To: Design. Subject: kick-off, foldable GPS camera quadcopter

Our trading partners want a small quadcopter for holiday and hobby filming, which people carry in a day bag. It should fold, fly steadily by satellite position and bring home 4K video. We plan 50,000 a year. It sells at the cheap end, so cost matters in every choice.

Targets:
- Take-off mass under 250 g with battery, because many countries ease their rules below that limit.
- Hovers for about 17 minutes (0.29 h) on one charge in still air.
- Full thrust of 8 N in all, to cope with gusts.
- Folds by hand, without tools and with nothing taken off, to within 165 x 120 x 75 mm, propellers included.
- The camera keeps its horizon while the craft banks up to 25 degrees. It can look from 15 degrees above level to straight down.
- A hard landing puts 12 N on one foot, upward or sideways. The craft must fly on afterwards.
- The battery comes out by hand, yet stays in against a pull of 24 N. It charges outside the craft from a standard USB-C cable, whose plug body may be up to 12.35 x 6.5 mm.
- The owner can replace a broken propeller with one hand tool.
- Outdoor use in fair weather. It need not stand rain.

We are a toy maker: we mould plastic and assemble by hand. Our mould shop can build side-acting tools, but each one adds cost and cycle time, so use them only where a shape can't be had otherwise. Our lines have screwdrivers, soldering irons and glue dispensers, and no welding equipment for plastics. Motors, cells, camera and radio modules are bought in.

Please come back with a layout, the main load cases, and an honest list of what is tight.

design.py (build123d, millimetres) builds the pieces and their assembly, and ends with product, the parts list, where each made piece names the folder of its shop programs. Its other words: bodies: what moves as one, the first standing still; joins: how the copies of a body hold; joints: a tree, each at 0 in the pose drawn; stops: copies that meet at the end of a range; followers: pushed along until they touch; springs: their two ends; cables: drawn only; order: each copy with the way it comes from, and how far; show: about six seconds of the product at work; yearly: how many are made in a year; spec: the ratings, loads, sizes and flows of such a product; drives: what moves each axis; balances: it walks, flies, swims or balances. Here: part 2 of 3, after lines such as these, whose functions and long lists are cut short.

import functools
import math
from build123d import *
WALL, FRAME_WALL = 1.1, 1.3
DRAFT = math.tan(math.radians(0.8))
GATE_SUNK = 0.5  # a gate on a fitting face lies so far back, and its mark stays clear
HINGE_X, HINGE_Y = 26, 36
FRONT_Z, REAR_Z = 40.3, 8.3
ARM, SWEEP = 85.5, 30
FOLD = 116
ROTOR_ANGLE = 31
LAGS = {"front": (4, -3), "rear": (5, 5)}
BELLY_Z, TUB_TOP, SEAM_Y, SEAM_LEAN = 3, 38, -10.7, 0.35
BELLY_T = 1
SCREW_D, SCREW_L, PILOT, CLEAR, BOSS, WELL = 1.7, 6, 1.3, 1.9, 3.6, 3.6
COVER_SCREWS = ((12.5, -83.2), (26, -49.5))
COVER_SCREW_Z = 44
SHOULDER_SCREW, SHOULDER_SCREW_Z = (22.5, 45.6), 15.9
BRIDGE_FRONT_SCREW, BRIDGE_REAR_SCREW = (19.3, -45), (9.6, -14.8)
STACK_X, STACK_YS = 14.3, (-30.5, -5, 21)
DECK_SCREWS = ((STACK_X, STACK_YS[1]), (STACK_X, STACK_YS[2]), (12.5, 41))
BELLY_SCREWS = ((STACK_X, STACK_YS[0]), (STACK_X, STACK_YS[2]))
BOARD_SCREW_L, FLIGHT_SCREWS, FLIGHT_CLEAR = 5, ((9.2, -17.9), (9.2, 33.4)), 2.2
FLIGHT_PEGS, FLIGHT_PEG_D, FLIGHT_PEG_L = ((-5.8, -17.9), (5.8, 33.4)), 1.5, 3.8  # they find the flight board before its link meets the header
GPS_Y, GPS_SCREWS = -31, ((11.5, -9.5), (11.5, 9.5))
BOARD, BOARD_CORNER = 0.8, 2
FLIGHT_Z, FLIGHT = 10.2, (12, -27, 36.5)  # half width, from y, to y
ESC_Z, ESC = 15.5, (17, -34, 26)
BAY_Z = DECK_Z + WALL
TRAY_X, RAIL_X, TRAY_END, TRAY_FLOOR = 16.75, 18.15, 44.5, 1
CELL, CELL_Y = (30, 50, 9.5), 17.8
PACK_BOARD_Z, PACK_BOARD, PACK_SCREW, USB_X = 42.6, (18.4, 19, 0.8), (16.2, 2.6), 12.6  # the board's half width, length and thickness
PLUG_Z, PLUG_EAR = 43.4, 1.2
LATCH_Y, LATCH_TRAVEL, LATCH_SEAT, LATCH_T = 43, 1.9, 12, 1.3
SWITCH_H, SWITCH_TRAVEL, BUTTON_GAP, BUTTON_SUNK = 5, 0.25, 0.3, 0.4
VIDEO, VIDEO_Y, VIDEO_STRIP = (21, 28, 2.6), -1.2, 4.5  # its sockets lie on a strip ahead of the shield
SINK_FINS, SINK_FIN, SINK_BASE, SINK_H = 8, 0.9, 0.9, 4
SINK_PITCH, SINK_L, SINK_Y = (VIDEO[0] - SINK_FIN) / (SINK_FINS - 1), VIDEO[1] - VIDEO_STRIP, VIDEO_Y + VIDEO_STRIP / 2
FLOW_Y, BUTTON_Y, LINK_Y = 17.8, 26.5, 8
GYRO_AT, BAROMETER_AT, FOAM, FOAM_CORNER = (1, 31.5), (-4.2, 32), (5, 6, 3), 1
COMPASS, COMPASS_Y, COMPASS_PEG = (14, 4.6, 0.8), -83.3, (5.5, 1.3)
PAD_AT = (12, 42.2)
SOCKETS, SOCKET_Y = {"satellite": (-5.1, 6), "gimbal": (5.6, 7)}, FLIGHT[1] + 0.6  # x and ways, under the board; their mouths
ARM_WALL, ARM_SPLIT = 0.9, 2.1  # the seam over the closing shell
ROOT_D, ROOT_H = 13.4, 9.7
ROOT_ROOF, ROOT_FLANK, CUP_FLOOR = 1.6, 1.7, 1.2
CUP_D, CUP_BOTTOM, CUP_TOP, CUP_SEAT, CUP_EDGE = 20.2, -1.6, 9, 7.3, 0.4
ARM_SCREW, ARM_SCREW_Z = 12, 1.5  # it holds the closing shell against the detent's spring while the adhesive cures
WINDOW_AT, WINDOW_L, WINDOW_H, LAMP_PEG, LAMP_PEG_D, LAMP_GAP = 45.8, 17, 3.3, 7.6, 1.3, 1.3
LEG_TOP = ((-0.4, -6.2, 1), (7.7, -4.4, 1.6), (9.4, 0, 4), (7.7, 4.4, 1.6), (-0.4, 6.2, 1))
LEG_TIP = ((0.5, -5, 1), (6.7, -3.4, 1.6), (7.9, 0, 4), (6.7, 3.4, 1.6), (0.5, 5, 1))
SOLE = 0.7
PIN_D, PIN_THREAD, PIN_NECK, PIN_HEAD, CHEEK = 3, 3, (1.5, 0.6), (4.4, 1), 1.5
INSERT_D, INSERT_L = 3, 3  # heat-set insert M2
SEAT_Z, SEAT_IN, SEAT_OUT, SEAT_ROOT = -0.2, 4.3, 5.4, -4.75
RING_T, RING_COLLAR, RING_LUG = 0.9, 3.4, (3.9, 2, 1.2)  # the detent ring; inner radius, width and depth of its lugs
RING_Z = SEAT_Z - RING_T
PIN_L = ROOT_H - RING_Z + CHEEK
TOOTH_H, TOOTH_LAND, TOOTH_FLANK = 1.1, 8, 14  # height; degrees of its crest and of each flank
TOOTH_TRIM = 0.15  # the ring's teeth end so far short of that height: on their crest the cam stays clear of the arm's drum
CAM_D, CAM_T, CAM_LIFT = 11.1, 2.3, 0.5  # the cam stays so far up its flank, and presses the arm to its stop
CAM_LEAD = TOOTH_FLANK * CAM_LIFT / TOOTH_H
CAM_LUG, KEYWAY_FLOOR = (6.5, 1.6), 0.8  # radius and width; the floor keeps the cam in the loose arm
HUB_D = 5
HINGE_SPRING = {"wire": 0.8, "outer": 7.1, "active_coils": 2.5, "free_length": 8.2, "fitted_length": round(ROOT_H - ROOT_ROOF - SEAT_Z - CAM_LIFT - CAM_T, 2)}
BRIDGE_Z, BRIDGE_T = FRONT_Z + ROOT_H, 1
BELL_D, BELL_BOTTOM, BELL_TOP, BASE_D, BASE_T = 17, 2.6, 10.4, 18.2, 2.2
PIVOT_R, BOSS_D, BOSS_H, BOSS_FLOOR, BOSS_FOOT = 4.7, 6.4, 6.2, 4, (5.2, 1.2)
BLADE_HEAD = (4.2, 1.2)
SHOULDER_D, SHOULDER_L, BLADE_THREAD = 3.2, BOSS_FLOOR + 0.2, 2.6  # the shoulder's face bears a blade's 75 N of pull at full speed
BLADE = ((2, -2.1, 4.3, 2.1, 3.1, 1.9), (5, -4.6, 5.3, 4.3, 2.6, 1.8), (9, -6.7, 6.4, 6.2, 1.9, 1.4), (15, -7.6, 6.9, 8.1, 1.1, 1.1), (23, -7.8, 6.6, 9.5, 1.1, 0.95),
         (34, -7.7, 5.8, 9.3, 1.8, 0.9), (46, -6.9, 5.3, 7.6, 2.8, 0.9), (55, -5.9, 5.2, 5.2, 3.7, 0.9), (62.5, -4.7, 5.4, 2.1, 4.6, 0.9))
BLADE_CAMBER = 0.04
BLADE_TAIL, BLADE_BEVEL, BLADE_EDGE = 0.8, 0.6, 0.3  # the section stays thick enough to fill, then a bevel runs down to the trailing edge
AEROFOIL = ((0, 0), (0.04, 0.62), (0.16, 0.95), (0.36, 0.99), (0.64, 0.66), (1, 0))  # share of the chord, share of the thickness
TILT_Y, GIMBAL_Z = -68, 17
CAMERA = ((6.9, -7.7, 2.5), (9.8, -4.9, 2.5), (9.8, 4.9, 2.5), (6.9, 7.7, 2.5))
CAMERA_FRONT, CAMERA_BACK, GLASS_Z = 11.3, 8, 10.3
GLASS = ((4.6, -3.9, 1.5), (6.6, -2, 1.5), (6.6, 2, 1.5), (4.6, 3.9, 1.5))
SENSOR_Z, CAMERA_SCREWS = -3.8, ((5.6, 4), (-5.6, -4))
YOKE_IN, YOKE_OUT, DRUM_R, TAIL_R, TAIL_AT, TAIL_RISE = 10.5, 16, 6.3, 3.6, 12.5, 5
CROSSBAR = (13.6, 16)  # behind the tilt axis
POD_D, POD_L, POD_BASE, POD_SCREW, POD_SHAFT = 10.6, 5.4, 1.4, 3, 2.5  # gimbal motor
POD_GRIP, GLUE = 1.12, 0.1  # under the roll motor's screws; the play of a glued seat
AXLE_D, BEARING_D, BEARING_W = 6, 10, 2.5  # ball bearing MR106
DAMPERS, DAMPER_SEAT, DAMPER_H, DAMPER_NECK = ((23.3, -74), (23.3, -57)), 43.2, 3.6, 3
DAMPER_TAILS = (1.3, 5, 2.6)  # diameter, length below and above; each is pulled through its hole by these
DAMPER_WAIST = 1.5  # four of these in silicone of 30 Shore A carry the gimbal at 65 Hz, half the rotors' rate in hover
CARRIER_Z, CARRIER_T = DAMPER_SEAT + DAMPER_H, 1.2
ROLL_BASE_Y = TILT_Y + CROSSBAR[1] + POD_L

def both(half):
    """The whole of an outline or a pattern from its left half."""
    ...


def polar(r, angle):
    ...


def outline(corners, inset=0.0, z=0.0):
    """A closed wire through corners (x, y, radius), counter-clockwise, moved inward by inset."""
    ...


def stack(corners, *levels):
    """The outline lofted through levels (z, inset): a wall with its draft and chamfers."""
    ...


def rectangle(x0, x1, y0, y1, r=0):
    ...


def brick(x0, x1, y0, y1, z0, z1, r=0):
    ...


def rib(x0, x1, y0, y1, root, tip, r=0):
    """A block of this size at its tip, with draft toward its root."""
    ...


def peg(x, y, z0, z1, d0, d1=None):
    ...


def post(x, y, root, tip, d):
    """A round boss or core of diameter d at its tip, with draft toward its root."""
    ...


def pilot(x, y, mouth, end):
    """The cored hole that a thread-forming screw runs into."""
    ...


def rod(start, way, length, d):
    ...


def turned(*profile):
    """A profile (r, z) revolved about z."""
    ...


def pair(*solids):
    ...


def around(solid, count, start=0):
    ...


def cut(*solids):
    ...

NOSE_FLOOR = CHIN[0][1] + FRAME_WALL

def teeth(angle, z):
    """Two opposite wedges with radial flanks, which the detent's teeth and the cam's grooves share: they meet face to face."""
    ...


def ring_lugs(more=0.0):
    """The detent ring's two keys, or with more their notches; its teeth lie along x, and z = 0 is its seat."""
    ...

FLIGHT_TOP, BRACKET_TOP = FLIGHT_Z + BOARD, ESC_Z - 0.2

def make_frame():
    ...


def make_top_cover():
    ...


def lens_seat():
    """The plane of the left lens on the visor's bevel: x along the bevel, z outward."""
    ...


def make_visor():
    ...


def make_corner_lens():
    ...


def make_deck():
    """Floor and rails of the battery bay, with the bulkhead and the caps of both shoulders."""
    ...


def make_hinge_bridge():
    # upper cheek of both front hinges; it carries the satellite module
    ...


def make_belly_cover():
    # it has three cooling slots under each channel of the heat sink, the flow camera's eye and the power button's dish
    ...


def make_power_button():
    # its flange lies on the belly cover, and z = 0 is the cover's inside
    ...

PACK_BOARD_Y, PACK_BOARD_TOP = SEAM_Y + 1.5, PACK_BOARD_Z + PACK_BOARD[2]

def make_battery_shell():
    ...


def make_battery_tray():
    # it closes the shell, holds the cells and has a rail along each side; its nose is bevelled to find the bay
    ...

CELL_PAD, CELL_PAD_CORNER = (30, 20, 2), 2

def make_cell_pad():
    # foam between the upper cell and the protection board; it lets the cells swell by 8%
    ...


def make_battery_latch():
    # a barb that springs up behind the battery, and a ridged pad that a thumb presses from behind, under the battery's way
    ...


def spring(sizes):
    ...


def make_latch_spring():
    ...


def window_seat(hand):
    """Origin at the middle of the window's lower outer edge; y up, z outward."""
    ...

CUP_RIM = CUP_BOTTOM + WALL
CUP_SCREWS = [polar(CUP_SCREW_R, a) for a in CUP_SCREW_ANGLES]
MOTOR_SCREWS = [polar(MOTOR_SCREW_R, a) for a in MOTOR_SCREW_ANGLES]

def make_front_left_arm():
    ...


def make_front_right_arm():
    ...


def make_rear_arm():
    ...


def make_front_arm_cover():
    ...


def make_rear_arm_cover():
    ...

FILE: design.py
def shin(under, z0, z1):
    """The leg's tapering section between two levels, about the motor's axis."""
    def section(z):
        share = (z - CUP_BOTTOM) / (SOLE - FRONT_Z - CUP_BOTTOM)
        return outline([tuple(a + (b - a) * share for a, b in zip(top, tip)) for top, tip in zip(LEG_TOP, LEG_TIP)], under, z)
    return Solid.make_loft([section(z0), section(z1)], ruled=True)


def cup_wells():
    return [post(x, y, -3, CUP_BOTTOM + 1.5, WELL - 0.1) for x, y in CUP_SCREWS]


def cup_end(leg):
    with BuildPart() as cap:
        add(turned((0, CUP_BOTTOM), (CUP_D / 2 - 0.3, CUP_BOTTOM), (CUP_D / 2 + 0.05, CUP_BOTTOM + 0.4), (CUP_D / 2 + 0.07, CUP_RIM), (0, CUP_RIM)))
        # a leg's spigot reaches deep into the cup and bears a knock on the foot; it is open toward the wires
        top, d = CUP_RIM + (4 if leg else 0.8), CUP_D - 2 * ARM_WALL - 0.3
        spigot = post(0, 0, CUP_RIM, top, d) - post(0, 0, top + 1, CUP_RIM, d - 2 * ARM_WALL) - rib(-CUP_D, 0, -3.8, 3.8, top + 1, CUP_RIM)
        add([spigot.solid(), *(post(x, y, CUP_RIM, CUP_BOTTOM + 2.5, WELL + 1.7) for x, y in CUP_SCREWS)])
        if leg:
            add(shin(0, CUP_BOTTOM, SOLE - FRONT_Z))
            cut(shin(ARM_WALL, 1, -FRONT_Z))
        cut(*cup_wells(), *(peg(x, y, -2, 3, CLEAR) for x, y in CUP_SCREWS))
    return cap.part


def make_leg():
    return cup_end(True)


def make_cup_cap():
    return cup_end(False)


def make_foot():
    with BuildPart() as foot:
        add(stack(LEG_TIP, (-FRONT_Z, 0.15), (SOLE - FRONT_Z, 0)))
        # the plug is 0.3 a side too large, and swells behind the leg's narrow mouth
        add(stack(LEG_TIP, (SOLE - FRONT_Z, ARM_WALL - 0.3), (SOLE - FRONT_Z + 2.2, ARM_WALL - 0.3), (SOLE - FRONT_Z + 3, ARM_WALL + 0.3)))
    return foot.part


LAMP_Y = 2.5  # the lamp's middle over the window's lower edge
LAMP_Z = -ARM_WALL - 1.15 - LAMP_GAP


def make_lamp_window():
    half = WINDOW_L / 2
    with BuildPart() as window:
        add(stack([(0.01 - half, 0, 0), (half - 0.01, 0, 0), (half - 0.3, WINDOW_H, 1.3), (0.3 - half, WINDOW_H, 1.3)], (-ARM_WALL - 0.1, 0), (-0.03, 0.02)))
        add(brick(-half - 1, half + 1, 0, WINDOW_H + 1.3, LAMP_Z + LAMP_GAP, -ARM_WALL - 0.1, 0.5))  # flange and pegs
        for x in (-LAMP_PEG, LAMP_PEG):
            add([post(x, LAMP_Y, -ARM_WALL - 0.5, LAMP_Z, 2.3), peg(x, LAMP_Y, LAMP_Z, LAMP_Z - 0.9, LAMP_PEG_D - 0.15)])
    return window.part


LAMP_BOARD, LAMP_CORNER, LAMP_WIRES = (20, 4.6, 0.8), 0.6, (-0.9, 0.9)


def make_lamp_board():
    with BuildPart() as board:
        with BuildSketch():
            RectangleRounded(*LAMP_BOARD[:2], LAMP_CORNER)
            with Locations((-LAMP_PEG, 0), (LAMP_PEG, 0)):
                Circle(LAMP_PEG_D / 2, mode=Mode.SUBTRACT)
        extrude(amount=LAMP_BOARD[2])
    return board.part


def gate_flat(r):
    """The flat for the gate on a rim of this radius, toward +y."""
    return brick(-r, r, r - GATE_SUNK, r + 1, -5, 5)


def make_hinge_cam():
    # one pair of grooves holds the arm open, the other folded; its lugs slide in the arm's closing shell
    with BuildPart() as cam:
        with BuildSketch():
            Circle(CAM_D / 2)
        extrude(amount=CAM_T)
        with BuildSketch(Plane.XY.offset(TOOTH_H)):
            Rectangle(2 * CAM_LUG[0], CAM_LUG[1])
        extrude(amount=CAM_T - TOOTH_H)
        bore = HUB_D / 2 + 0.18
        cut(turned((0, 0), (RING_COLLAR + 0.2, 0), (RING_COLLAR + 0.15, TOOTH_H), (bore, TOOTH_H), (bore, CAM_T), (0, CAM_T)))
        cut(*(groove for s in (1, -1) for groove in teeth(s * (FOLD / 2 + CAM_LEAD), 0)), gate_flat(CAM_D / 2))
    return cam.part


def make_detent_ring():
    # the fixed half of the detent, keyed into the frame; its collar finds the arm's hub before the pin is in
    bore, top = HUB_D / 2 + 0.12, RING_T + TOOTH_H
    with BuildPart() as ring:
        add([peg(0, 0, 0, RING_T, 2 * SEAT_OUT), post(0, 0, RING_T, top, 2 * RING_COLLAR), *ring_lugs()])
        add([(tooth & peg(0, 0, RING_T, top - TOOTH_TRIM, 2 * SEAT_OUT)).solid() for tooth in teeth(0, RING_T)])
        cut(turned((0, 0), (bore, 0), (bore, top - 0.4), (bore + 0.3, top), (0, top)), gate_flat(SEAT_OUT))
    return ring.part


def make_hinge_spring():
    return spring(HINGE_SPRING)


# ---------------------------------------------------------------- blades: the pivot at the origin

def camber(row, share, lift=0.0):
    """A point of the blade's section: share runs from the leading edge (0) to the trailing edge (1)."""
    s, y0, z0, y1, z1, _ = row
    return Vector(s, y0 + (y1 - y0) * share, z0 + (z1 - z0) * share + 4 * share * (1 - share) * BLADE_CAMBER * (y1 - y0) + lift)


def aerofoil(row):
    """A round nose and a bevelled trailing edge."""
    tail = 1 - BLADE_BEVEL / (row[3] - row[1])
    halves = [(share * tail, (row[5] * full + BLADE_TAIL * share * (1 - full)) / 2) for share, full in AEROFOIL]
    upper, lower = ([camber(row, share, s * half) for share, half in halves] for s in (1, -1))
    steps = [math.sqrt(share) for share, _ in AEROFOIL]
    bevel = Wire.make_polygon([upper[-1], camber(row, 1, BLADE_EDGE - BLADE_TAIL / 2), camber(row, 1, -BLADE_TAIL / 2), lower[-1]], close=False)
    return Wire([Edge.make_spline(upper, parameters=steps), *bevel.edges(), Edge.make_spline(lower[::-1], parameters=[1 - t for t in steps[::-1]])])


def blade_well():
    return post(0, 0, BOSS_H + 1, BOSS_FLOOR, BLADE_HEAD[0] + 0.4)


def make_clockwise_blade():
    with BuildPart() as blade:
        add(Solid.make_loft([aerofoil(row) for row in BLADE]))
        r, foot, step = BOSS_D / 2, BOSS_FOOT[0] / 2, BOSS_FOOT[1]
        add(turned((0, 0), (foot, 0), (foot + 0.03, step), (r - 0.04, step), (r, 3.7), (r - 0.04, BOSS_H), (0, BOSS_H)))
        cut(peg(0, 0, -1, BOSS_H, SHOULDER_D + 0.2), blade_well())
    return blade.part


def make_counter_clockwise_blade():
    with BuildPart() as blade:
        add(mirror(make_clockwise_blade(), Plane.XZ, mode=Mode.PRIVATE))
    return blade.part


SOCKET_AF, SOCKET_DEEP, HEAD_BEVEL = 1.5, 0.9, 0.3
BLADE_SCREW, HINGE_SCREW = (SHOULDER_D, SHOULDER_L, BLADE_THREAD, BLADE_HEAD), (PIN_D, PIN_L, PIN_THREAD, PIN_HEAD, PIN_NECK)


def shoulder_screw(d, length, thread, head, neck=None):
    """An M2 screw whose shoulder seats at z = 0 and leaves free what turns on it."""
    r, top = head[0] / 2, length + head[1]
    with BuildPart() as screw:
        add(turned((0, -thread), (0.8, -thread), (1, 0.2 - thread), (1, 0), (d / 2, 0), (d / 2, length), (r, length), (r, top - HEAD_BEVEL), (r - HEAD_BEVEL, top), (0, top)))
        if neck:
            cut(peg(0, 0, -neck[1], 0, d) - peg(0, 0, -thread, 0, neck[0]))
        with BuildSketch(Plane.XY.offset(top)):
            RegularPolygon(SOCKET_AF / 2, 6, major_radius=False)
        extrude(amount=-SOCKET_DEEP, mode=Mode.SUBTRACT)
    return screw.part


def make_blade_screw():
    return shoulder_screw(*BLADE_SCREW)


def make_hinge_screw():
    return shoulder_screw(*HINGE_SCREW)


# ---------------------------------------------------------------- gimbal

def camera_body(under, z_end):
    """Half of the camera case from its parting to z_end; z is the way it looks, y is up."""
    way, bevel = math.copysign(1, z_end), 3 if z_end > 0 else 1.3
    return stack(both(CAMERA), (-way * under, under - DRAFT * under), (z_end - way * (bevel + under * 0.5), under + 0.15),
                 (z_end - way * under * (1.8 if z_end > 0 else 1), under * 0.85 + 1.3))


def pod_shaft(length, more=0.0):
    """The gimbal motor's shaft, along z, with its flat toward +y."""
    r = POD_SHAFT / 2 + more
    return (peg(0, 0, 0, length, 2 * r) & brick(-2, 2, -2, r - 0.5, -1, 10)).solid()


def camera_sockets():
    """Seats for the tilt motor's shaft and the idle axle, half in each half of the case."""
    side = CAMERA[1][0]
    return [Plane((side + 1, 0, 0), x_dir=(0, 1, 0), z_dir=(-1, 0, 0)) * pod_shaft(4.3, GLUE / 2), rod((-side - 1, 0, 0), (1, 0, 0), 4.3, AXLE_D)]


def camera_half(z_end):
    side, way = CAMERA[1][0], math.copysign(1, z_end)
    add(camera_body(0, z_end))
    cut(camera_body(WALL, z_end))
    hubs = [rib(side - 3, side - 0.6, -1.9, 1.9, z_end, 0), rib(0.6 - side, 2.2 - side, -3.7, 3.7, z_end, 0)]
    add([(h & camera_body(WALL / 2, z_end)).solid() for h in hubs])
    cut(*camera_sockets())


def make_camera_front():
    with BuildPart() as case:
        camera_half(CAMERA_FRONT)
        add([post(x, y, CAMERA_FRONT - 1.3, SENSOR_Z, 3.1) for x, y in CAMERA_SCREWS])
        cut(*(pilot(x, y, SENSOR_Z, SENSOR_Z + 5) for x, y in CAMERA_SCREWS))
        cut(stack(both(GLASS), (GLASS_Z, -0.05), (CAMERA_FRONT + 1, -0.1)), peg(0, 0, CAMERA_FRONT - 3, CAMERA_FRONT, 6.6))
    return case.part


def camera_wells():
    return [post(x, y, -CAMERA_BACK - 1, SENSOR_Z - 1.9, WELL - 0.2) for x, y in CAMERA_SCREWS]


def make_camera_back():
    seat = SENSOR_Z - 0.8
    with BuildPart() as case:
        camera_half(-CAMERA_BACK)
        add([(post(x, y, -CAMERA_BACK, seat, WELL + 1.6) & camera_body(WALL / 2, -CAMERA_BACK)).solid() for x, y in CAMERA_SCREWS])
        cut(*camera_wells(), *(peg(x, y, -CAMERA_BACK, 0, CLEAR) for x, y in CAMERA_SCREWS))
        add(rib(-1.4, 1.4, 3.7, 4.8, 0.5 - CAMERA_BACK, -CAMERA_BACK - 3.3))  # it meets the yoke's tongue 25 degrees above level
    return case.part


def teardrop(z, inset=0.0):
    """Side outline of the yoke's arms and their caps: the drum at the origin, the tail along x."""
    r0, r1 = DRUM_R - inset, TAIL_R - inset
    turn = math.degrees(math.acos((r0 - r1) / TAIL_AT))
    drum, tail = ([Vector(x, 0, z) + Vector(*polar(r, a)) for a in angles] for x, r, angles in ((0, r0, (turn, 180, -turn)), (TAIL_AT, r1, (-turn, 0, turn))))
    return Wire([Edge.make_three_point_arc(*drum), Edge.make_line(drum[2], tail[0]), Edge.make_three_point_arc(*tail), Edge.make_line(tail[2], drum[0])])


def yoke_side(s):
    """The plane of the yoke's left (1) or right (-1) arm: x along its tail, z outward."""
    return Plane((0, 0, 0), x_dir=(0, *polar(1, TAIL_RISE)), z_dir=(s, 0, 0))


def yoke_gap():
    """The room between the yoke's arms, open toward the nose."""
    return Plane.XZ * rib(-YOKE_IN + 0.1, YOKE_IN - 0.1, -12, 12, 12, -CROSSBAR[0], 1)


def roll_holes():
    y = CROSSBAR[1]
    holes = [Plane((0, y + 0.1, 0), x_dir=(1, 0, 0), z_dir=(0, -1, 0)) * pod_shaft(4, GLUE / 2)]
    return holes + [rod((s * POD_SCREW, y - back, 0), (0, -1, 0), 4, d) for s in (1, -1) for back, d in ((-0.1, 1.6), (POD_GRIP, 2.4))]


def make_yoke():
    """The origin is where the roll and tilt axes cross."""
    with BuildPart() as yoke:
        add([yoke_side(s) * Solid.make_loft([teardrop(0, -DRAFT * YOKE_OUT), teardrop(YOKE_OUT)], ruled=True) for s in (1, -1)])
        add(rod((0, CROSSBAR[0], 0), (0, 1, 0), 3, 9))
        cut(yoke_gap(), brick(-20, 20, CROSSBAR[1], 20, -10, 10), *roll_holes())
        add(brick(-WALL, WALL, CROSSBAR[1] - WALL, CROSSBAR[1], -DRUM_R, -4))  # a tab that takes the gate off the roll motor's seat
        add(Plane.XZ * rib(-1.4, 1.4, -4.1, -1.55, -CROSSBAR[0], -10.7))  # it stops the camera both ways, before its cable winds up
        for s in (1, -1):  # bores for motor and bearing, a pocket and the cable's channel
            pocket = Solid.make_loft([teardrop(YOKE_IN + WALL, 1.1), teardrop(YOKE_OUT + 0.1, 1.05)], ruled=True) - peg(0, 0, YOKE_IN, YOKE_OUT + 1, 2 * DRUM_R + 0.4, 2 * DRUM_R + 0.3)
            bores = [peg(0, 0, YOKE_OUT - 0.5 - POD_BASE * (s > 0), YOKE_OUT + 1, POD_D + GLUE),
                     peg(0, 0, YOKE_IN - 1 if s > 0 else YOKE_IN + 0.8, YOKE_OUT, BEARING_D + GLUE),
                     peg(0, 0, YOKE_IN - 1, YOKE_OUT, BEARING_D - 1.4)]
            cut(*(yoke_side(s) * tool for tool in (pocket.solid(), *bores, brick(3, 20, -1.1, 1.1, YOKE_OUT - 2.4, YOKE_OUT + 1))))
    return yoke.part


def make_yoke_cap():
    with BuildPart() as cap:
        add(Solid.make_loft([teardrop(0), teardrop(0.6, 0.02), teardrop(1, 0.4)], ruled=True) & brick(-10, TAIL_AT + TAIL_R - 0.15, -10, 10, -1, 2))
        add(peg(0, 0, -0.5, 0, POD_D - 0.06) - peg(0, 0, -1, 1, POD_D - 2) - brick(0, 10, -1.1, 1.1, -1, 1))  # spigot
        add(brick(TAIL_AT + 1.6, TAIL_AT + 3.2, -1.05, 1.05, -0.5, 0))  # key
    return cap.part


def make_tilt_axle():
    # hollow for the camera's leads and their plugs, with a flared mouth; z runs outward from the camera's middle
    r, bore, flange = AXLE_D / 2, AXLE_D / 2 - 1.05, YOKE_IN + 0.8 + BEARING_W
    with BuildPart() as axle:
        add(turned((bore, 7.6), (r - 0.35, 7.6), (r - GLUE / 2, 8), (r - GLUE / 2, YOKE_IN), (r, YOKE_IN + 0.8), (r, flange), (r + 0.6, flange), (r + 0.6, flange + 0.5),
                   (bore + 0.7, flange + 0.5), (bore + 0.3, flange + 0.2), (bore + 0.1, flange - 0.4)))
    return axle.part


def carrier_holes():
    return [rod((x, ROLL_BASE_Y - 1, GIMBAL_Z), (0, 1, 0), 2.3, 1.6) for x in (POD_SCREW, -POD_SCREW)]


def make_gimbal_carrier():
    # it stands on the four dampers, and its upright holds the roll motor
    (x, front), (_, rear) = DAMPERS
    y, low = ROLL_BASE_Y, GIMBAL_Z - POD_D / 2 - 1
    plate = [(10.5, front + 0.5, 2), (x - 4, front - 3.2, 3), (x + 3.2, front - 3.2, 3), (x + 3.2, front + 3.2, 3), (14, front + 4.5, 2.5), (14, rear - 4.5, 2.5),
             (x + 3.2, rear - 3.2, 3), (x + 3.2, rear + 3.2, 3), (12, rear + 3.8, 3), (7.4, y + 3.8, 1)]
    with BuildPart() as carrier:
        add(stack(both(plate), (CARRIER_Z, 0), (CARRIER_Z + CARRIER_T, 0.03)))
        add(Solid.make_loft([outline(rectangle(-w, w, y, y + t), 0, z) for z, w, t in ((low, 6.4, 1), (CARRIER_Z, 7, 1.6))], ruled=True))
        add(pair(Solid.make_loft([outline(rectangle(x0, x1, y, y + t), 0, z) for z, x0, x1, t in ((low, 5.6, 6.4, 1.8), (CARRIER_Z, 5.25, 7, 3.6))], ruled=True)))
        add(rod((0, y, GIMBAL_Z), (0, -1, 0), POD_BASE, POD_D + 1.9) - rod((0, y, GIMBAL_Z), (0, -1, 0), 2, POD_D + 0.1) - brick(-1.1, 1.1, y - 3, y, GIMBAL_Z, CARRIER_Z))
        add(pair(Plane.XZ * rib(2.2, 4, GIMBAL_Z + 8, GIMBAL_Z + 10, -y, -TILT_Y - CROSSBAR[0] - 0.7)))  # they stop the yoke at 35 degrees of roll
        cut(*carrier_holes(), *(peg(x, y, 40, 60, DAMPER_NECK) for x, y in both(DAMPERS)), brick(-4.5, 4.5, y - 7.5, y - 2.5, 40, 60, 1.5))
    return carrier.part


def make_damper():
    # z = 0 is its seat in the frame
    r, waist, top = DAMPER_NECK / 2, DAMPER_WAIST / 2, DAMPER_H + CARRIER_T
    tail, low, high = DAMPER_TAILS[0] / 2, -2 - DAMPER_TAILS[1], top + 1 + DAMPER_TAILS[2]
    with BuildPart() as damper:
        with BuildSketch(Plane.XZ):
            with BuildLine():
                Polyline((0, low), (tail, low), (tail, -2.4), (2, -1), (r, -1), (r, 0), (2.1, 0), (2.1, 0.4), (waist, 0.8), (waist, DAMPER_H - 0.8), (2.1, DAMPER_H - 0.4),
                         (2.1, DAMPER_H), (r, DAMPER_H), (r, top), (2, top), (tail, top + 1.4), (tail, high), (0, high), close=True)
            make_face()
        revolve(axis=Axis.Z)
    return damper.part


# ---------------------------------------------------------------- boards and heat sink

def circuit_board(sizes, holes):
    half, y0, y1 = sizes
    with BuildPart() as board:
        with BuildSketch():
            with Locations((0, (y0 + y1) / 2)):
                RectangleRounded(2 * half, y1 - y0, BOARD_CORNER)
            for x, y, d in holes:
                with Locations((x, y)):
                    Circle(d / 2, mode=Mode.SUBTRACT)
        extrude(amount=BOARD)
    return board.part


ESC_HOLES = [(STACK_X, y) for y in STACK_YS]
FLIGHT_PEG_HOLE = FLIGHT_PEG_D + 0.2


def make_motor_board():
    return circuit_board(ESC, [(x, y, CLEAR) for x, y in both(ESC_HOLES)])


def make_flight_board():
    return circuit_board(FLIGHT, [*((x, y, FLIGHT_CLEAR) for x, y in both(FLIGHT_SCREWS)), *((x, y, FLIGHT_PEG_HOLE) for x, y in FLIGHT_PEGS)])


def make_barometer_foam():
    # open-cell foam, pressed over the barometer, keeps draughts and light off it
    # its tape is a strip at each end, and leaves a dry lane of 3 mm over the barometer's vent
    with BuildPart() as foam:
        with BuildSketch():
            RectangleRounded(*FOAM[:2], FOAM_CORNER)
        extrude(amount=FOAM[2])
    return foam.part


def sink_section():
    """(x, z) round the heat sink's section; the fins hang down from z = 0."""
    points = []
    for k in range(SINK_FINS):
        x = k * SINK_PITCH - VIDEO[0] / 2
        points += [(x, -SINK_BASE), (x, -SINK_H), (x + SINK_FIN, -SINK_H), (x + SINK_FIN, -SINK_BASE)]
    return [(-VIDEO[0] / 2, 0), *points[1:-1], (VIDEO[0] / 2, 0)]


def make_heat_sink():
    with BuildPart() as sink:
        with BuildSketch(Plane.XZ):
            Polygon(*sink_section(), align=None)
        extrude(amount=SINK_L / 2, both=True)
    return sink.part


# ---------------------------------------------------------------- bought units

def bought(*solids, less=()):
    with BuildPart() as unit:
        add(list(solids))
        if less:
            cut(*less)
    return unit.part


MOTOR_BEARINGS, BLADE_RELIEF = (0.9, 5.1), 0.6


def make_motor_base():
    bores = [peg(0, 0, 0, 3.4, 5), peg(0, 0, MOTOR_BEARINGS[1], 8, 5), peg(0, 0, 0, 8, 4)]
    return bought(peg(0, 0, 0, BASE_T, BASE_D), peg(0, 0, 0, 7.6, 6.4), less=[*bores, *(peg(x, y, 0, 3, 1.6) for x, y in MOTOR_SCREWS)])


def make_motor_stator():
    shoes = (peg(0, 0, 3.7, 6.7, 14) - peg(0, 0, 3, 7, 12.8)).cut(*around(brick(6, 8, -0.5, 0.5, 3, 7), 9, 20))
    return bought(peg(0, 0, 3.7, 6.7, 7.8), *around(brick(3.5, 6.6, -0.6, 0.6, 3.7, 6.7), 9), *shoes.solids(), less=[peg(0, 0, 3, 7, 6.4)])


def make_motor_winding():
    coil = Plane.YZ * (brick(-1.35, 1.35, 2.9, 7.5, 4, 6.2, 0.7) - brick(-0.6, 0.6, 3.7, 6.7, 3, 7))
    return bought(*around(coil, 9), peg(0, 0, 2.6, 3.2, 9.6) - peg(0, 0, 2, 4, 7.6))


def make_motor_bell():
    can = turned((0, 0.2), (1, 0.2), (1, 7.7), (1.6, 7.7), (1.6, 8.4), (8, 8.4), (8, BELL_BOTTOM),
                 (BELL_D / 2, BELL_BOTTOM), (BELL_D / 2, BELL_TOP - 0.4), (BELL_D / 2 - 0.4, BELL_TOP), (0, BELL_TOP))
    vent = stack([(3.4, -0.9, 0.6), (7.1, -2.6, 0.8), (7.6, 0, 3), (7.1, 2.6, 0.8), (3.4, 0.9, 0.6)], (8, 0), (BELL_TOP + 1, 0))
    holes = [*around(peg(PIVOT_R, 0, 7, 11, 2), 2), *around(peg(PIVOT_R, 0, BELL_TOP - BLADE_RELIEF, 11, 2.1), 2), *around(peg(0, 4.7, 8, 11, 1.6), 2), *around(peg(0, 7, 8, 11, 1), 2)]
    bosses, magnets = around(peg(PIVOT_R, 0, BELL_TOP - BLADE_THREAD, 8.5, 3.2), 2), around(brick(7.25, 8.1, -1.4, 1.4, 3.2, 7.2), 12)
    clip_groove = peg(0, 0, 0.55, 0.85, 3) - peg(0, 0, 0, 1, 1.5)
    return bought(can, *bosses, *magnets, less=[*around(vent, 4, 45), *holes, clip_groove])


def make_motor_bearing():
    return bought(peg(0, 0, 0, 2.5, 5), less=[peg(0, 0, 0, 3, 2.03)])


def make_motor_clip():
    return bought(peg(0, 0, 0.56, 0.84, 3.2), less=[peg(0, 0, 0, 1, 1.5), brick(0, 2, -0.55, 0.55, 0, 1)])


POD_SCREWS = ((POD_SCREW, 0), (-POD_SCREW, 0))


def make_gimbal_stator():
    teeth = around(brick(1.5, 3.6, -0.6, 0.6, POD_BASE + 0.4, POD_L - POD_BASE - 0.3), 9)
    return bought(peg(0, 0, 0, POD_BASE, POD_D), peg(0, 0, 0, POD_L - POD_BASE - 0.1, 4.2), *teeth,
                  less=[peg(0, 0, 0.3, POD_L, 1.54), *(peg(x, y, 0, POD_BASE + 0.3, 1.4) for x, y in POD_SCREWS)])


def make_gimbal_rotor():
    can = turned((0, 0.4), (0.75, 0.4), (0.75, POD_L - POD_BASE), (3.95, POD_L - POD_BASE), (3.95, POD_BASE + 0.2), (4.7, POD_BASE + 0.2), (4.7, POD_L), (0, POD_L))
    return bought(can, pod_shaft(3.2).moved(Pos(0, 0, POD_L)), less=[peg(x, y, POD_L - POD_BASE - 0.1, POD_L, 1.4) for x, y in POD_SCREWS])


def make_tilt_bearing_outer():
    return bought(peg(0, 0, 0, BEARING_W, BEARING_D), less=[peg(0, 0, 0, 3, 7.5)])


def make_tilt_bearing_inner():
    return bought(peg(0, 0, 0, BEARING_W, 7.4), less=[peg(0, 0, 0, 3, AXLE_D)])


def make_camera_module():
    board = stack(both(CAMERA), (SENSOR_Z - 0.8, 1.5), (SENSOR_Z, 1.5)) & brick(-7.3, 6.5, -9, 9, -9, 0)
    barrel = turned((0, SENSOR_Z), (4.2, SENSOR_Z), (4.2, 3), (3.5, 3), (3.5, 8), (3.2, 8), (3.2, 10.1), (2, 10.1), (1.4, 9.6), (0, 9.8))
    return bought(board.solid(), barrel, brick(-1.5, 1.5, -1.5, 1.5, SENSOR_Z - 1.7, SENSOR_Z), less=[peg(x, y, -9, SENSOR_Z, CLEAR) for x, y in CAMERA_SCREWS])


def make_camera_glass():
    return bought(stack(both(GLASS), (GLASS_Z, 0), (GLASS_Z + 0.5, 0)))


def make_gimbal_controller():
    """Keyed sockets with their plugs: the two motors at the rear edge, the supply on the left, the camera's inertial sensor on the right."""
    sockets = [*pair(brick(0.4, 7.8, 4.5, 8, 0, 2.6)), brick(5.8, 10, -5.5, 2.5, 0, 3.7), brick(-10, -6.5, -3, 2, 0, 2.6)]
    return bought(brick(-10, 10, -8, 8, 0, 0.8, 1), brick(-2.5, 2.5, -3, 2, 0, 1.7), *pair(brick(1, 4, -7, -4, 0, 1.7)), *sockets)


def make_satellite_module():
    """Underneath are its shield, the six-way socket, and the four-way socket that passes the compass on."""
    board = [brick(-13.5, 13.5, -12, 12, 0, 0.8, 1.5), brick(-7.5, 7.5, -4, 8, -2, 0), brick(-8, 0, -9.8, -5.5, -3, 0), brick(1.5, 7.5, -9.8, -5.5, -3, 0)]
    return bought(*board, less=[peg(x, y, -1, 1, CLEAR) for x, y in both(GPS_SCREWS)])


def make_compass():
    (long, wide, thick), (x, d) = COMPASS, COMPASS_PEG
    return bought(brick(-long / 2, long / 2, -wide / 2, wide / 2, 0, thick, 0.5), brick(-2.5, 0.5, -1.5, 1.5, 0, thick + 0.9), less=pair(peg(x, 0, -1, 2, d)))


def make_satellite_patch():
    return bought(brick(-9, 9, -9, 9, 0.8, 2.8, 1.5), peg(0, 1.2, 2, 3.2, 1.8))


COAX_X = 8.2


def make_video_module():
    """The camera's plug and the two coaxial plugs are pressed onto its strip from below."""
    half, y = VIDEO[0] / 2, -VIDEO[1] / 2
    plugs = [brick(-4.5, 4.5, y + 0.7, y + 3.7, -2.3, 0), *pair(peg(COAX_X, y + 2.2, 0, -2.8, 2.2))]
    return bought(brick(-half, half, y, -y, -0.8, 0, 0.5), brick(-half, half, y + VIDEO_STRIP, -y, -VIDEO[2], 0, 0.5), *plugs)


def make_flow_camera():
    return bought(brick(-4, 4, -4, 4, -3.5, 0, 0.5), peg(0, 0, -3, -6.6, 5), less=[peg(0, 0, -6.2, -7, 2)])


def make_antenna():
    return bought(brick(0, 0.6, -2.5, 2.5, -30, 0))


LINK_PINS = [(1.27 * (k - 2), y) for k in range(5) for y in (0.635, -0.635)]
LINK_H = ESC_Z - FLIGHT_Z - BOARD - 1

def make_link_socket():
    body = stack(rectangle(-3.4, 3.4, -1.6, 1.6), (0, 0), (LINK_H - 0.7, 0), (LINK_H - 0.3, 0.3))
    return bought(body, brick(-0.6, 0.6, 0, 2.3, 0, LINK_H - 0.7), less=[brick(x - 0.22, x + 0.22, y - 0.22, y + 0.22, 1, 5) for x, y in LINK_PINS])


def make_link_header():
    """Its shroud has a funnel and a slot for the socket's key, and centres the socket before the pins touch."""
    funnel = stack(rectangle(-3.5, 3.5, -1.7, 1.7), (0.3, -0.6), (1.1, 0), (LINK_H, 0))
    shroud = brick(-4.3, 4.3, -2.5, 2.5, 0.4, LINK_H + 1).cut(funnel, brick(-0.8, 0.8, 0, 3, 0, LINK_H))
    return bought(shroud.solid(), *(brick(x - 0.2, x + 0.2, y - 0.2, y + 0.2, 1.3, LINK_H) for x, y in LINK_PINS))


def socket(name):
    """A side-entry JST SH socket with its plug in it, hanging under z = 0; the mouth is at y = 0."""
    half = SOCKETS[name][1] / 2 + 1
    return bought(brick(-half, half, 0, 4.25, -2.9, 0), brick(0.5 - half, half - 0.5, -2, 0, -2.6, -0.3))


def make_satellite_socket():
    return socket("satellite")


def make_gimbal_socket():
    return socket("gimbal")


def make_switch_body():
    legs = [brick(x * 2.7, x * 4.5, y - 0.35, y + 0.35, 0, 0.3) for x in (1, -1) for y in (2.25, -2.25)]
    return bought(brick(-3, 3, -3, 3, 0, 3.5), *legs, less=[peg(0, 0, 2.45, 4, 3.7)])


def make_switch_plunger():
    return bought(peg(0, 0, 2.7, SWITCH_H, 3.5))


def make_cell():
    with BuildPart() as cell:
        Box(*CELL, align=(Align.CENTER, Align.CENTER, Align.MIN))
        fillet(cell.edges().filter_by(Axis.Y), 2.5)
        chamfer(cell.faces().filter_by(Axis.Y).edges(), 0.8)
    return cell.part


BLADES_X = (-4.5, -1.5, 1.5, 4.5)


def tapering(x, z, *rows):
    """Rectangles about (x, z), lofted along y through rows (y, half width, half height)."""
    return Solid.make_loft([Wire.make_polygon([(x + a * w, y, z + b * h) for a, b in ((1, 1), (-1, 1), (-1, -1), (1, -1))]) for y, w, h in rows], ruled=True)


def make_protection_board():
    """Each slot of its blade socket begins with a funnel."""
    y, z, (half, long, _) = PACK_BOARD_Y, PACK_BOARD_TOP, PACK_BOARD
    parts = [brick(-half, half, y, y + long, PACK_BOARD_Z, z, 1), brick(-6.5, 6.5, y, y + 6, z, z + 4.4), brick(USB_X - 4.4, USB_X + 4.4, y, y + 7, z, z + 3.2),
             brick(-9, -3, 2, 7, z, z + 1), brick(1, 5, 2, 6, z, z + 2)]
    slots = [tapering(x, z + 2.2, (y, 1, 1.9), (y + 1.2, 0.32, 1.5), (y + 5, 0.32, 1.5)) for x in BLADES_X]
    return bought(*parts, less=[*slots, brick(USB_X - 4.15, USB_X + 4.15, y, y + 6.2, z + 0.3, z + 2.9), *(peg(x, y, 40, 50, CLEAR) for x, y in both([PACK_SCREW]))])


def make_battery_plug():
    x, y = BRIDGE_REAR_SCREW
    blades = [tapering(x, PLUG_Z + 2.2, (SEAM_Y - 2, 0.3, 1.3), (SEAM_Y + 5.2, 0.3, 1.3), (SEAM_Y + 6.1, 0.1, 0.8)) for x in BLADES_X]
    return bought(brick(-7, 7, y - 2.4, SEAM_Y - 1.7, PLUG_Z, BRIDGE_Z), brick(-x - 2, x + 2, y - 2.2, y + 2.2, BRIDGE_Z - PLUG_EAR, BRIDGE_Z, 1), *blades,
                  less=pair(peg(x, y, 40, 60, CLEAR)))


def make_hinge_insert():
    return bought(peg(0, 0, 0, -INSERT_L, INSERT_D), less=[peg(0, 0, 0, -INSERT_L, 2)])


def cross_recess(z, d):
    return [brick(-a, a, -b, b, z - 0.6, z + 1) for a, b in ((d / 4, 0.2), (0.2, d / 4))]


def tapping_screw(length):
    r = SCREW_D / 2
    return bought(turned((0, -length), (0.15, -length), (r, 1.36 - length), (r, 0), (1.6, 0), (1.6, 0.8), (1.1, 1.4), (0, 1.4)), less=cross_recess(1.4, 3.2))


def make_screw():
    return tapping_screw(SCREW_L)


def make_board_screw():
    return tapping_screw(BOARD_SCREW_L)


def make_belly_screw():
    """Countersunk: z = 0 is the top of its head."""
    r = SCREW_D / 2
    return bought(turned((0, -5), (0.3, -5), (r, -4.2), (r, -0.75), (1.55, -0.05), (1.55, 0), (0, 0)), less=cross_recess(0, 3))


def make_motor_screw():
    return bought(turned((0, -3), (0.6, -3), (0.8, -2.8), (0.8, 0), (1.6, 0), (1.6, 0.6), (1, 1.3), (0, 1.3)), less=cross_recess(1.3, 3.2))


def make_gimbal_screw():
    return bought(turned((0, -2.5), (0.52, -2.5), (0.7, -2.3), (0.7, 0), (1, 0), (1, 0.55), (0.75, 0.8), (0, 0.8)), less=cross_recess(0.9, 2.4))


def make_belly_pad():
    return bought(peg(0, 0, 0, -3, 8, 6.7))


# ---------------------------------------------------------------- places

UP = Rot(180, 0, 0)  # a screw that is driven from below


class Corner:
    """One of the four arms. turn is 1 where the arm folds counter-clockwise and its rotor runs clockwise."""

    def __init__(self, number, end, side):
        ahead = 1 if end == "front" else -1
        self.number, self.end, self.side, self.turn = number, end, side, side * ahead
        self.name = f"{end} {'left' if side > 0 else 'right'}"
        heading = 90 - side * 90 - self.turn * SWEEP
        self.hinge = Location((side * HINGE_X, -ahead * HINGE_Y, FRONT_Z if ahead > 0 else REAR_Z), heading)
        self.pin = self.hinge * (Pos(0, 0, RING_Z) if ahead > 0 else Pos(0, 0, ROOT_H) * UP)
        self.ring = self.hinge * Location((0, 0, RING_Z), self.turn * FOLD / 2)
        self.cup = self.hinge * Pos(ARM, 0, 0)
        self.motor = self.cup * Pos(0, 0, CUP_SEAT)
        self.bell = Location(self.motor.position, -90 - self.turn * ROTOR_ANGLE)
        self.pivots = [self.bell * Rot(0, 0, a) * Pos(PIVOT_R, 0, BELL_TOP) for a in (0, 180)]
        self.blades = [p * Rot(0, 0, -self.turn * lag) for p, lag in zip(self.pivots, LAGS[end])]
        self.window = self.hinge * window_seat(side).location


CORNERS = [Corner(k + 1, end, side) for k, (end, side) in enumerate((("front", 1), ("front", -1), ("rear", 1), ("rear", -1)))]
FRONT, REAR = CORNERS[:2], CORNERS[2:]
GIMBAL = Pos(0, TILT_Y, GIMBAL_Z)
CAMERA_AT = GIMBAL * Rot(90, 0, 0)
ROLL_MOTOR = Plane((0, ROLL_BASE_Y, GIMBAL_Z), x_dir=(1, 0, 0), z_dir=(0, -1, 0)).location
TILT_MOTOR = Plane((YOKE_OUT - 0.5, TILT_Y, GIMBAL_Z), x_dir=(0, 0, 1), z_dir=(-1, 0, 0)).location
IDLE_SIDE = GIMBAL * yoke_side(-1).location
CONTROLLER_Y = -64
GPS_AT = Pos(0, GPS_Y, BRIDGE_Z + BRIDGE_T)
SWITCH_AT = Pos(0, BUTTON_Y, FLIGHT_Z) * UP
LEG_SLOPE = (LEG_TIP[0][0] - LEG_TOP[0][0]) / (FRONT_Z - SOLE + CUP_BOTTOM)
ANTENNA_AT = Pos(LEG_TOP[0][0] + ARM_WALL + LEG_SLOPE, 0, CUP_BOTTOM - 1) * Rot(0, -math.degrees(math.atan(LEG_SLOPE)), 0)
SCREW_PLACES = {
    **{f"{c.name} cover": [c.hinge * Pos(ARM_SCREW, 0, ARM_SCREW_Z) * UP] for c in CORNERS},
    **{f"{c.name} cup": [c.cup * Pos(x, y, CUP_BOTTOM + 1.5) * UP for x, y in CUP_SCREWS] for c in CORNERS},
    "motor board": [Pos(x, y, ESC_Z + BOARD) for x, y in both(ESC_HOLES[:1])],
    "deck": [Pos(x, y, ESC_Z + BOARD + 1.1) for x, y in both(DECK_SCREWS)],
    "shoulder": [Pos(x, y, SHOULDER_SCREW_Z) * UP for x, y in both([SHOULDER_SCREW])],
    "satellite": [GPS_AT * Pos(x, y, 0.8) for x, y in both(GPS_SCREWS[1:])],
    "bridge": [*(Pos(x, y, BRIDGE_Z + BRIDGE_T) for x, y in both([BRIDGE_FRONT_SCREW, BRIDGE_REAR_SCREW])), *(GPS_AT * Pos(x, y, 0.8) for x, y in both(GPS_SCREWS[:1]))],
    "top cover": [Pos(x, y, COVER_SCREW_Z) * UP for x, y in both(COVER_SCREWS)],
    "camera": [CAMERA_AT * Pos(x, y, SENSOR_Z - 1.9) * UP for x, y in CAMERA_SCREWS],
}
BOARD_SCREW_PLACES = [*(Pos(x, y, FLIGHT_Z) * UP for x, y in both(FLIGHT_SCREWS)), *(Pos(x, y, PACK_BOARD_Z) * UP for x, y in both([PACK_SCREW]))]

if __name__ == "__main__":
    rear_arm, front_cover, rear_cover, leg, cup_cap, foot = make_rear_arm(), make_front_arm_cover(), make_rear_arm_cover(), make_leg(), make_cup_cap(), make_foot()
    window, lamp, antenna, lens, damper, cell, pad = make_lamp_window(), make_lamp_board(), make_antenna(), make_corner_lens(), make_damper(), make_cell(), make_belly_pad()
    pin, insert, cam, coil, blade_screw, cap = make_hinge_screw(), make_hinge_insert(), make_hinge_cam(), make_hinge_spring(), make_blade_screw(), make_yoke_cap()
    base, stator, winding, bearing, bell, clip = make_motor_base(), make_motor_stator(), make_motor_winding(), make_motor_bearing(), make_motor_bell(), make_motor_clip()
    clockwise, counter_clockwise, pod_stator, pod_rotor = make_clockwise_blade(), make_counter_clockwise_blade(), make_gimbal_stator(), make_gimbal_rotor()
    screw, belly_screw, motor_screw, gimbal_screw = make_screw(), make_belly_screw(), make_motor_screw(), make_gimbal_screw()
    ring, board_screw, seat = make_detent_ring(), make_board_screw(), lens_seat()
    lens_places = [seat.location, Plane((-seat.origin.X, seat.origin.Y, seat.origin.Z), z_dir=(-seat.z_dir.X, seat.z_dir.Y, 0)).location]
    assembly = Compound(children=[
        Location() * make_frame(),  # Frame-1
        Location() * make_top_cover(),  # Top cover-1
        Location() * make_visor(),  # Visor-1
        *[place * lens for place in lens_places],  # Corner lens
        Location() * make_deck(),  # Deck-1
        Location() * make_hinge_bridge(),  # Hinge bridge-1
        Location() * make_belly_cover(),  # Belly cover-1
        *[Location((x, y, BELLY_Z)) * pad for x, y in both([PAD_AT])],  # Belly pad
        Location((0, BUTTON_Y, BELLY_Z)) * make_power_button(),  # Power button-1
        Location() * make_battery_shell(),  # Battery shell-1
        Location() * make_battery_tray(),  # Battery tray-1
        *[Location((0, CELL_Y, BAY_Z + TRAY_FLOOR + k * CELL[2])) * cell for k in (0, 1)],  # Cell
        Location((0, CELL_Y + (CELL_PAD[1] - CELL[1]) / 2, BAY_Z + TRAY_FLOOR + 2 * CELL[2])) * make_cell_pad(),  # Cell pad-1
        Location() * make_protection_board(),  # Protection board-1
        Location() * make_battery_plug(),  # Battery plug-1
        Location() * make_battery_latch(),  # Battery latch-1
        Location((0, LATCH_Y, LATCH_SEAT)) * make_latch_spring(),  # Latch spring-1
        FRONT[0].hinge * make_front_left_arm(),  # Front left arm-1
        FRONT[1].hinge * make_front_right_arm(),  # Front right arm-1
        *[c.hinge * rear_arm for c in REAR],  # Rear arm
        *[c.hinge * front_cover for c in FRONT],  # Front arm cover
        *[c.hinge * rear_cover for c in REAR],  # Rear arm cover
        *[c.cup * leg for c in FRONT],  # Leg
        *[c.cup * foot for c in FRONT],  # Foot
        *[c.cup * cup_cap for c in REAR],  # Cup cap
        *[c.window * window for c in FRONT],  # Lamp window
        *[c.window * Pos(0, LAMP_Y, LAMP_Z - LAMP_BOARD[2]) * lamp for c in FRONT],  # Lamp board
        *[c.cup * ANTENNA_AT * antenna for c in FRONT],  # Antenna
        *[c.pin * pin for c in CORNERS],  # Hinge screw
        *[c.pin * insert for c in CORNERS],  # Hinge insert
        *[c.ring * ring for c in CORNERS],  # Detent ring
        *[c.hinge * Pos(0, 0, SEAT_Z + CAM_LIFT) * cam for c in CORNERS],  # Hinge cam
        *[c.hinge * Pos(0, 0, SEAT_Z + CAM_LIFT + CAM_T) * coil for c in CORNERS],  # Hinge spring
        *[c.motor * base for c in CORNERS],  # Motor base
        *[c.motor * stator for c in CORNERS],  # Motor stator
        *[c.motor * winding for c in CORNERS],  # Motor winding
        *[c.motor * Pos(0, 0, z) * bearing for c in CORNERS for z in MOTOR_BEARINGS],  # Motor bearing
        *[c.bell * bell for c in CORNERS],  # Motor bell
        *[c.bell * clip for c in CORNERS],  # Motor clip
        *[place * clockwise for c in CORNERS if c.turn > 0 for place in c.blades],  # Clockwise blade
        *[place * counter_clockwise for c in CORNERS if c.turn < 0 for place in c.blades],  # Counter-clockwise blade
        *[place * blade_screw for c in CORNERS for place in c.pivots],  # Blade screw
        Location() * make_gimbal_carrier(),  # Gimbal carrier-1
        *[Location((x, y, DAMPER_SEAT)) * damper for x, y in both(DAMPERS)],  # Damper
        Location((0, CONTROLLER_Y, CARRIER_Z + CARRIER_T)) * make_gimbal_controller(),  # Gimbal controller-1
        *[place * pod_stator for place in (ROLL_MOTOR, TILT_MOTOR)],  # Gimbal stator
        *[place * pod_rotor for place in (ROLL_MOTOR, TILT_MOTOR)],  # Gimbal rotor
        GIMBAL * make_yoke(),  # Yoke-1
        *[GIMBAL * yoke_side(s).location * Pos(0, 0, YOKE_OUT) * cap for s in (1, -1)],  # Yoke cap
        IDLE_SIDE * Pos(0, 0, YOKE_IN + 0.8) * make_tilt_bearing_outer(),  # Tilt bearing outer ring-1
        IDLE_SIDE * Pos(0, 0, YOKE_IN + 0.8) * make_tilt_bearing_inner(),  # Tilt bearing inner ring-1
        IDLE_SIDE * make_tilt_axle(),  # Tilt axle-1
        CAMERA_AT * make_camera_front(),  # Camera front-1
        CAMERA_AT * make_camera_back(),  # Camera back-1
        CAMERA_AT * make_camera_module(),  # Camera module-1
        CAMERA_AT * make_camera_glass(),  # Camera glass-1
        Location((0, 0, ESC_Z)) * make_motor_board(),  # Motor board-1
        Location((0, 0, FLIGHT_Z)) * make_flight_board(),  # Flight board-1
        Location((0, LINK_Y, FLIGHT_TOP)) * make_link_socket(),  # Link socket-1
        Location((0, LINK_Y, FLIGHT_TOP)) * make_link_header(),  # Link header-1
        Location((*BAROMETER_AT, FLIGHT_TOP)) * make_barometer_foam(),  # Barometer foam-1
        Location((SOCKETS["satellite"][0], SOCKET_Y, FLIGHT_Z)) * make_satellite_socket(),  # Satellite socket-1
        Location((SOCKETS["gimbal"][0], SOCKET_Y, FLIGHT_Z)) * make_gimbal_socket(),  # Gimbal socket-1
        Location((0, VIDEO_Y, FLIGHT_Z)) * make_video_module(),  # Video module-1
        Location((0, SINK_Y, FLIGHT_Z - VIDEO[2])) * make_heat_sink(),  # Heat sink-1
        Location((0, FLOW_Y, FLIGHT_Z)) * make_flow_camera(),  # Flow camera-1
        SWITCH_AT * make_switch_body(),  # Switch body-1
        SWITCH_AT * make_switch_plunger(),  # Switch plunger-1
        GPS_AT * make_satellite_module(),  # Satellite module-1
        GPS_AT * make_satellite_patch(),  # Satellite patch-1
        Location((0, COMPASS_Y, NOSE_FLOOR)) * make_compass(),  # Compass-1
        *[place * screw for places in SCREW_PLACES.values() for place in places],  # Screw
        *[place * board_screw for place in BOARD_SCREW_PLACES],  # Board screw
        *[Location((x, y, BELLY_Z - BELLY_T)) * UP * belly_screw for x, y in both(BELLY_SCREWS)],  # Belly screw
        *[c.motor * Pos(x, y, -CUP_FLOOR) * UP * motor_screw for c in CORNERS for x, y in MOTOR_SCREWS],  # Motor screw
        *[ROLL_MOTOR * Pos(x, y, z) * way * gimbal_screw for z, way in ((-POD_GRIP, UP), (POD_L + POD_GRIP, Rot())) for x, y in POD_SCREWS],  # Gimbal screw
    ])


# ---------------------------------------------------------------- product

def xyz(place, *point):
    return [round(v, 2) for v in (place * Pos(*point)).position] if point else [round(v, 2) for v in place.position]


def copies(piece, *numbers):
    return [f"{piece}-{n}" for n in numbers]


def screws(where):
    names = list(SCREW_PLACES)
    first = sum(len(SCREW_PLACES[n]) for n in names[:names.index(where)])
    return copies("Screw", *range(first + 1, first + 1 + len(SCREW_PLACES[where])))


def put(names, way=None, travel=15, **more):
    return {"put": [names] if isinstance(names, str) else names, **({"from": list(way), "travel": travel} if way else {}), **more}


def lead(d, colour, *runs):
    """A cable along runs of (body, corners). Each corner is rounded as widely as its legs allow, and the legs are laid out for three diameters or more."""
    stops = [(body, Vector(*p)) for body, points in runs for p in points]
    legs = [b - a for (_, a), (_, b) in zip(stops, stops[1:])]
    turns = [0, *(math.tan(math.radians(a.get_angle(b)) / 2) for a, b in zip(legs, legs[1:])), 0]
    radii = [leg.length / max(a + b, 0.01) for leg, a, b in zip(legs, turns, turns[1:])]
    reaches = [0, *(turn * min(a, b, 8 * d) for turn, a, b in zip(turns[1:], radii, radii[1:])), 0]
    through = []
    for k, leg in enumerate(legs):
        way, straight = leg.normalized(), leg.length - reaches[k] - reaches[k + 1]
        ends = [(stops[k][0], stops[k][1] + way * reaches[k]), (stops[k + 1][0], stops[k + 1][1] - way * reaches[k + 1])]
        through += [[body, [round(v, 2) for v in p], [round(v, 3) for v in way]] for body, p in (ends if straight > 0.3 else ends[-1:] if k else ends[:1])]
    return {"d": d, "finish": f"{colour} rubber", "through": through}


def made(name, material, finish=None):
    return {name: {"folder": name.lower().replace(" ", "_").replace("-", "_"), "material": material, **({"finish": finish} if finish else {})}}


def tapped(d, pitch, points, z0, z1):
    return [{"male": False, "d": d, "pitch": pitch, "from": [round(x, 3), round(y, 3), z0], "to": [round(x, 3), round(y, 3), z1]} for x, y in points]


GREY, BLACK, DARK = "#909297 plastic", "#252527 plastic", "#535454 plastic"
MOTOR = "brushless outrunner motor 1403, 2750 KV, 7.4 V, 6 A, bell 17, two M2 blade holes"
POD = "brushless gimbal motor 0802, 5 V, 0.35 A (0.7 A peak), with Hall sensors and ball bearings"
SWITCH = "tactile switch 6 x 6 x 5, surface mount, 3.5 N"
GPS = "GPS receiver module 3.3 V with 18 x 18 patch antenna and a socket for a compass"
X, Y, Z = (1, 0, 0), (0, 1, 0), (0, 0, 1)
BACK_X, BACK_Y, DOWN = (-1, 0, 0), (0, -1, 0), (0, 0, -1)

pieces = {}
for name in ("Frame", "Top cover", "Deck", "Belly cover", "Power button", "Cup cap"):
    pieces |= made(name, "ABS", GREY)
for name in ("Front left arm", "Front right arm", "Rear arm", "Front arm cover", "Rear arm cover", "Leg"):
    pieces |= made(name, "PA6-GF30", GREY)
for name in ("Camera front", "Camera back", "Yoke cap"):
    pieces |= made(name, "ABS", BLACK)
for name, material, finish in (
        ("Battery shell", "PC-ABS V0", GREY), ("Battery tray", "PC-ABS V0", GREY), ("Battery latch", "acetal (POM)", BLACK), ("Hinge cam", "acetal (POM)", BLACK),
        ("Detent ring", "PA6", BLACK), ("Barometer foam", "foam", "black rubber"),
        ("Tilt axle", "PA6-GF30", BLACK), ("Hinge bridge", "PA6-GF30", BLACK), ("Gimbal carrier", "PA6-GF30", BLACK), ("Yoke", "PA6-GF30", BLACK),
        ("Clockwise blade", "PA6-GF30", DARK), ("Counter-clockwise blade", "PA6-GF30", DARK), ("Visor", "PC", "#1d1d1f plastic"), ("Corner lens", "PC", "#101014 plastic"),
        ("Lamp window", "PC", "#2a2b2d plastic"), ("Foot", "rubber", "black rubber"), ("Damper", "silicone", "black rubber"), ("Cell pad", "foam", "black rubber"),
        ("Hinge spring", "spring steel", None), ("Latch spring", "spring steel", None), ("Heat sink", "aluminium 6063-T6", "black anodised"),
        ("Blade screw", "bolt steel 23MnB4", "blackened steel"), ("Hinge screw", "bolt steel 23MnB4", "blackened steel"),
        ("Motor board", "FR4", None), ("Flight board", "FR4", None), ("Lamp board", "FR4", None)):
    pieces |= made(name, material, finish)
pieces["Blade screw"]["threads"] = [{"male": True, "d": 2, "pitch": 0.4, "from": [0, 0, 0], "to": [0, 0, -BLADE_THREAD]}]
pieces["Hinge screw"]["threads"] = [{"male": True, "d": 2, "pitch": 0.4, "from": [0, 0, -PIN_NECK[1]], "to": [0, 0, -PIN_THREAD]}]
for name, sold_as, material, finish, grams in (
        ("Motor base", MOTOR, "aluminium", "black anodised", 1.6), ("Motor stator", MOTOR, "silicon steel", "steel", 1.45), ("Motor winding", MOTOR, "copper", "copper", 1.5),
        ("Motor bearing", MOTOR, "steel", "steel", 0.2), ("Motor bell", MOTOR, "aluminium, steel and magnets", "#d9d7d3 aluminium", 3.6), ("Motor clip", MOTOR, "steel", "steel", 0.01),
        ("Gimbal stator", POD, "copper on silicon steel", "black anodised", 1.1), ("Gimbal rotor", POD, "aluminium, steel and magnets", "black anodised", 0.9),
        ("Tilt bearing outer ring", "ball bearing MR106, 6 x 10 x 2.5", "steel", "steel", 0.4), ("Tilt bearing inner ring", "ball bearing MR106, 6 x 10 x 2.5", "steel", "steel", 0.2),
        ("Camera module", "camera module 4K, 3.3 V 0.4 W, with lens, a round lead of 20 micro-coaxial cores (plug 9 x 3 x 1.5), and an inertial sensor on a four-core lead",
         "glass and FR4", "black plastic", 2),
        ("Camera glass", "coated cover glass 13.2 x 7.8 x 0.5", "glass", "#a99bc4 glass", 0.12),
        ("Gimbal controller", "two-axis brushless gimbal controller module, 5 V, 2 x 0.7 A, with sockets for two motors, an inertial sensor and its supply", "FR4", "black plastic", 1.4),
        ("Satellite module", GPS, "FR4", "black plastic", 3), ("Satellite patch", GPS, "ceramic", "#d8b48c plastic", 3.5),
        ("Compass", "three-axis compass module QMC5883L, 3.3 V, with four-core lead and plug", "FR4", "black plastic", 0.2),
        ("Video module", "4K recorder and 5 GHz Wi-Fi link module, 5 V 1.6 W, shielded, with H.265 encoder, 32 GB flash, a 20-way camera socket that gives 3.3 V, and two coaxial sockets",
         "FR4 and tin plate", "steel", 3.5),
        ("Flow camera", "optical-flow camera module, 3.3 V 0.05 W", "plastic and glass", "black plastic", 0.6),
        ("Antenna", "5 GHz antenna strip 30 x 5 with coaxial lead", "FR4", "black plastic", 0.5),
        ("Link socket", "keyed board-to-board socket 2 x 5, pitch 1.27, 1.5 A a pin", "plastic", "black plastic", 0.15),
        ("Link header", "shrouded board-to-board header 2 x 5, pitch 1.27, 1.5 A a pin", "plastic", "black plastic", 0.2),
        ("Satellite socket", "JST SH socket and plug, 6 ways", "plastic", "white plastic", 0.2), ("Gimbal socket", "JST SH socket and plug, 7 ways", "plastic", "white plastic", 0.2),
        ("Switch body", SWITCH, "pa6", "black plastic", 0.25), ("Switch plunger", SWITCH, "pom", "grey plastic", 0.03),
        ("Cell", "lithium polymer pouch cell 953050, 3.7 V, 1500 mAh, 20 C", "cell in aluminium foil", "aluminium", 29),
        ("Protection board", "two-cell protection and USB-C charging module, 30 A, tripping at 40 A, with fuse, thermistor and blade socket", "FR4", "green plastic", 4),
        ("Battery plug", "battery blade plug, 4 blades, pitch 3, 15 A a blade, 30 A in all, with ears", "plastic and plated copper", "black plastic", 1.2),
        ("Belly screw", "countersunk thread-forming screw 1.7 x 5, cross recess", "steel", "blackened steel", 0.09),
        ("Gimbal screw", "precision screw M1.4 x 2.5, head 2, cross recess, stainless", "stainless steel 304", "stainless steel", 0.04)):
    pieces[name] = {"bought": sold_as, "material": material, "finish": finish, "grams": grams}
pieces |= {"Screw": {"bought": "TAPPING 1.7x6"}, "Board screw": {"bought": "TAPPING 1.7x5"}, "Motor screw": {"bought": "ISO7045 M1.6x3"},
           "Hinge insert": {"bought": "INSERT M2x3"}, "Belly pad": {"bought": "FOOT 8x3"}}
pieces["Motor base"]["threads"] = tapped(1.6, 0.35, MOTOR_SCREWS, 0, BASE_T)
pieces["Motor bell"]["threads"] = tapped(2, 0.4, [(PIVOT_R, 0), (-PIVOT_R, 0)], BELL_TOP - BLADE_RELIEF, BELL_TOP - BLADE_THREAD)
pieces["Gimbal stator"]["threads"] = tapped(1.4, 0.3, POD_SCREWS, 0, POD_BASE)
pieces["Gimbal rotor"]["threads"] = tapped(1.4, 0.3, POD_SCREWS, POD_L, POD_L - POD_BASE)
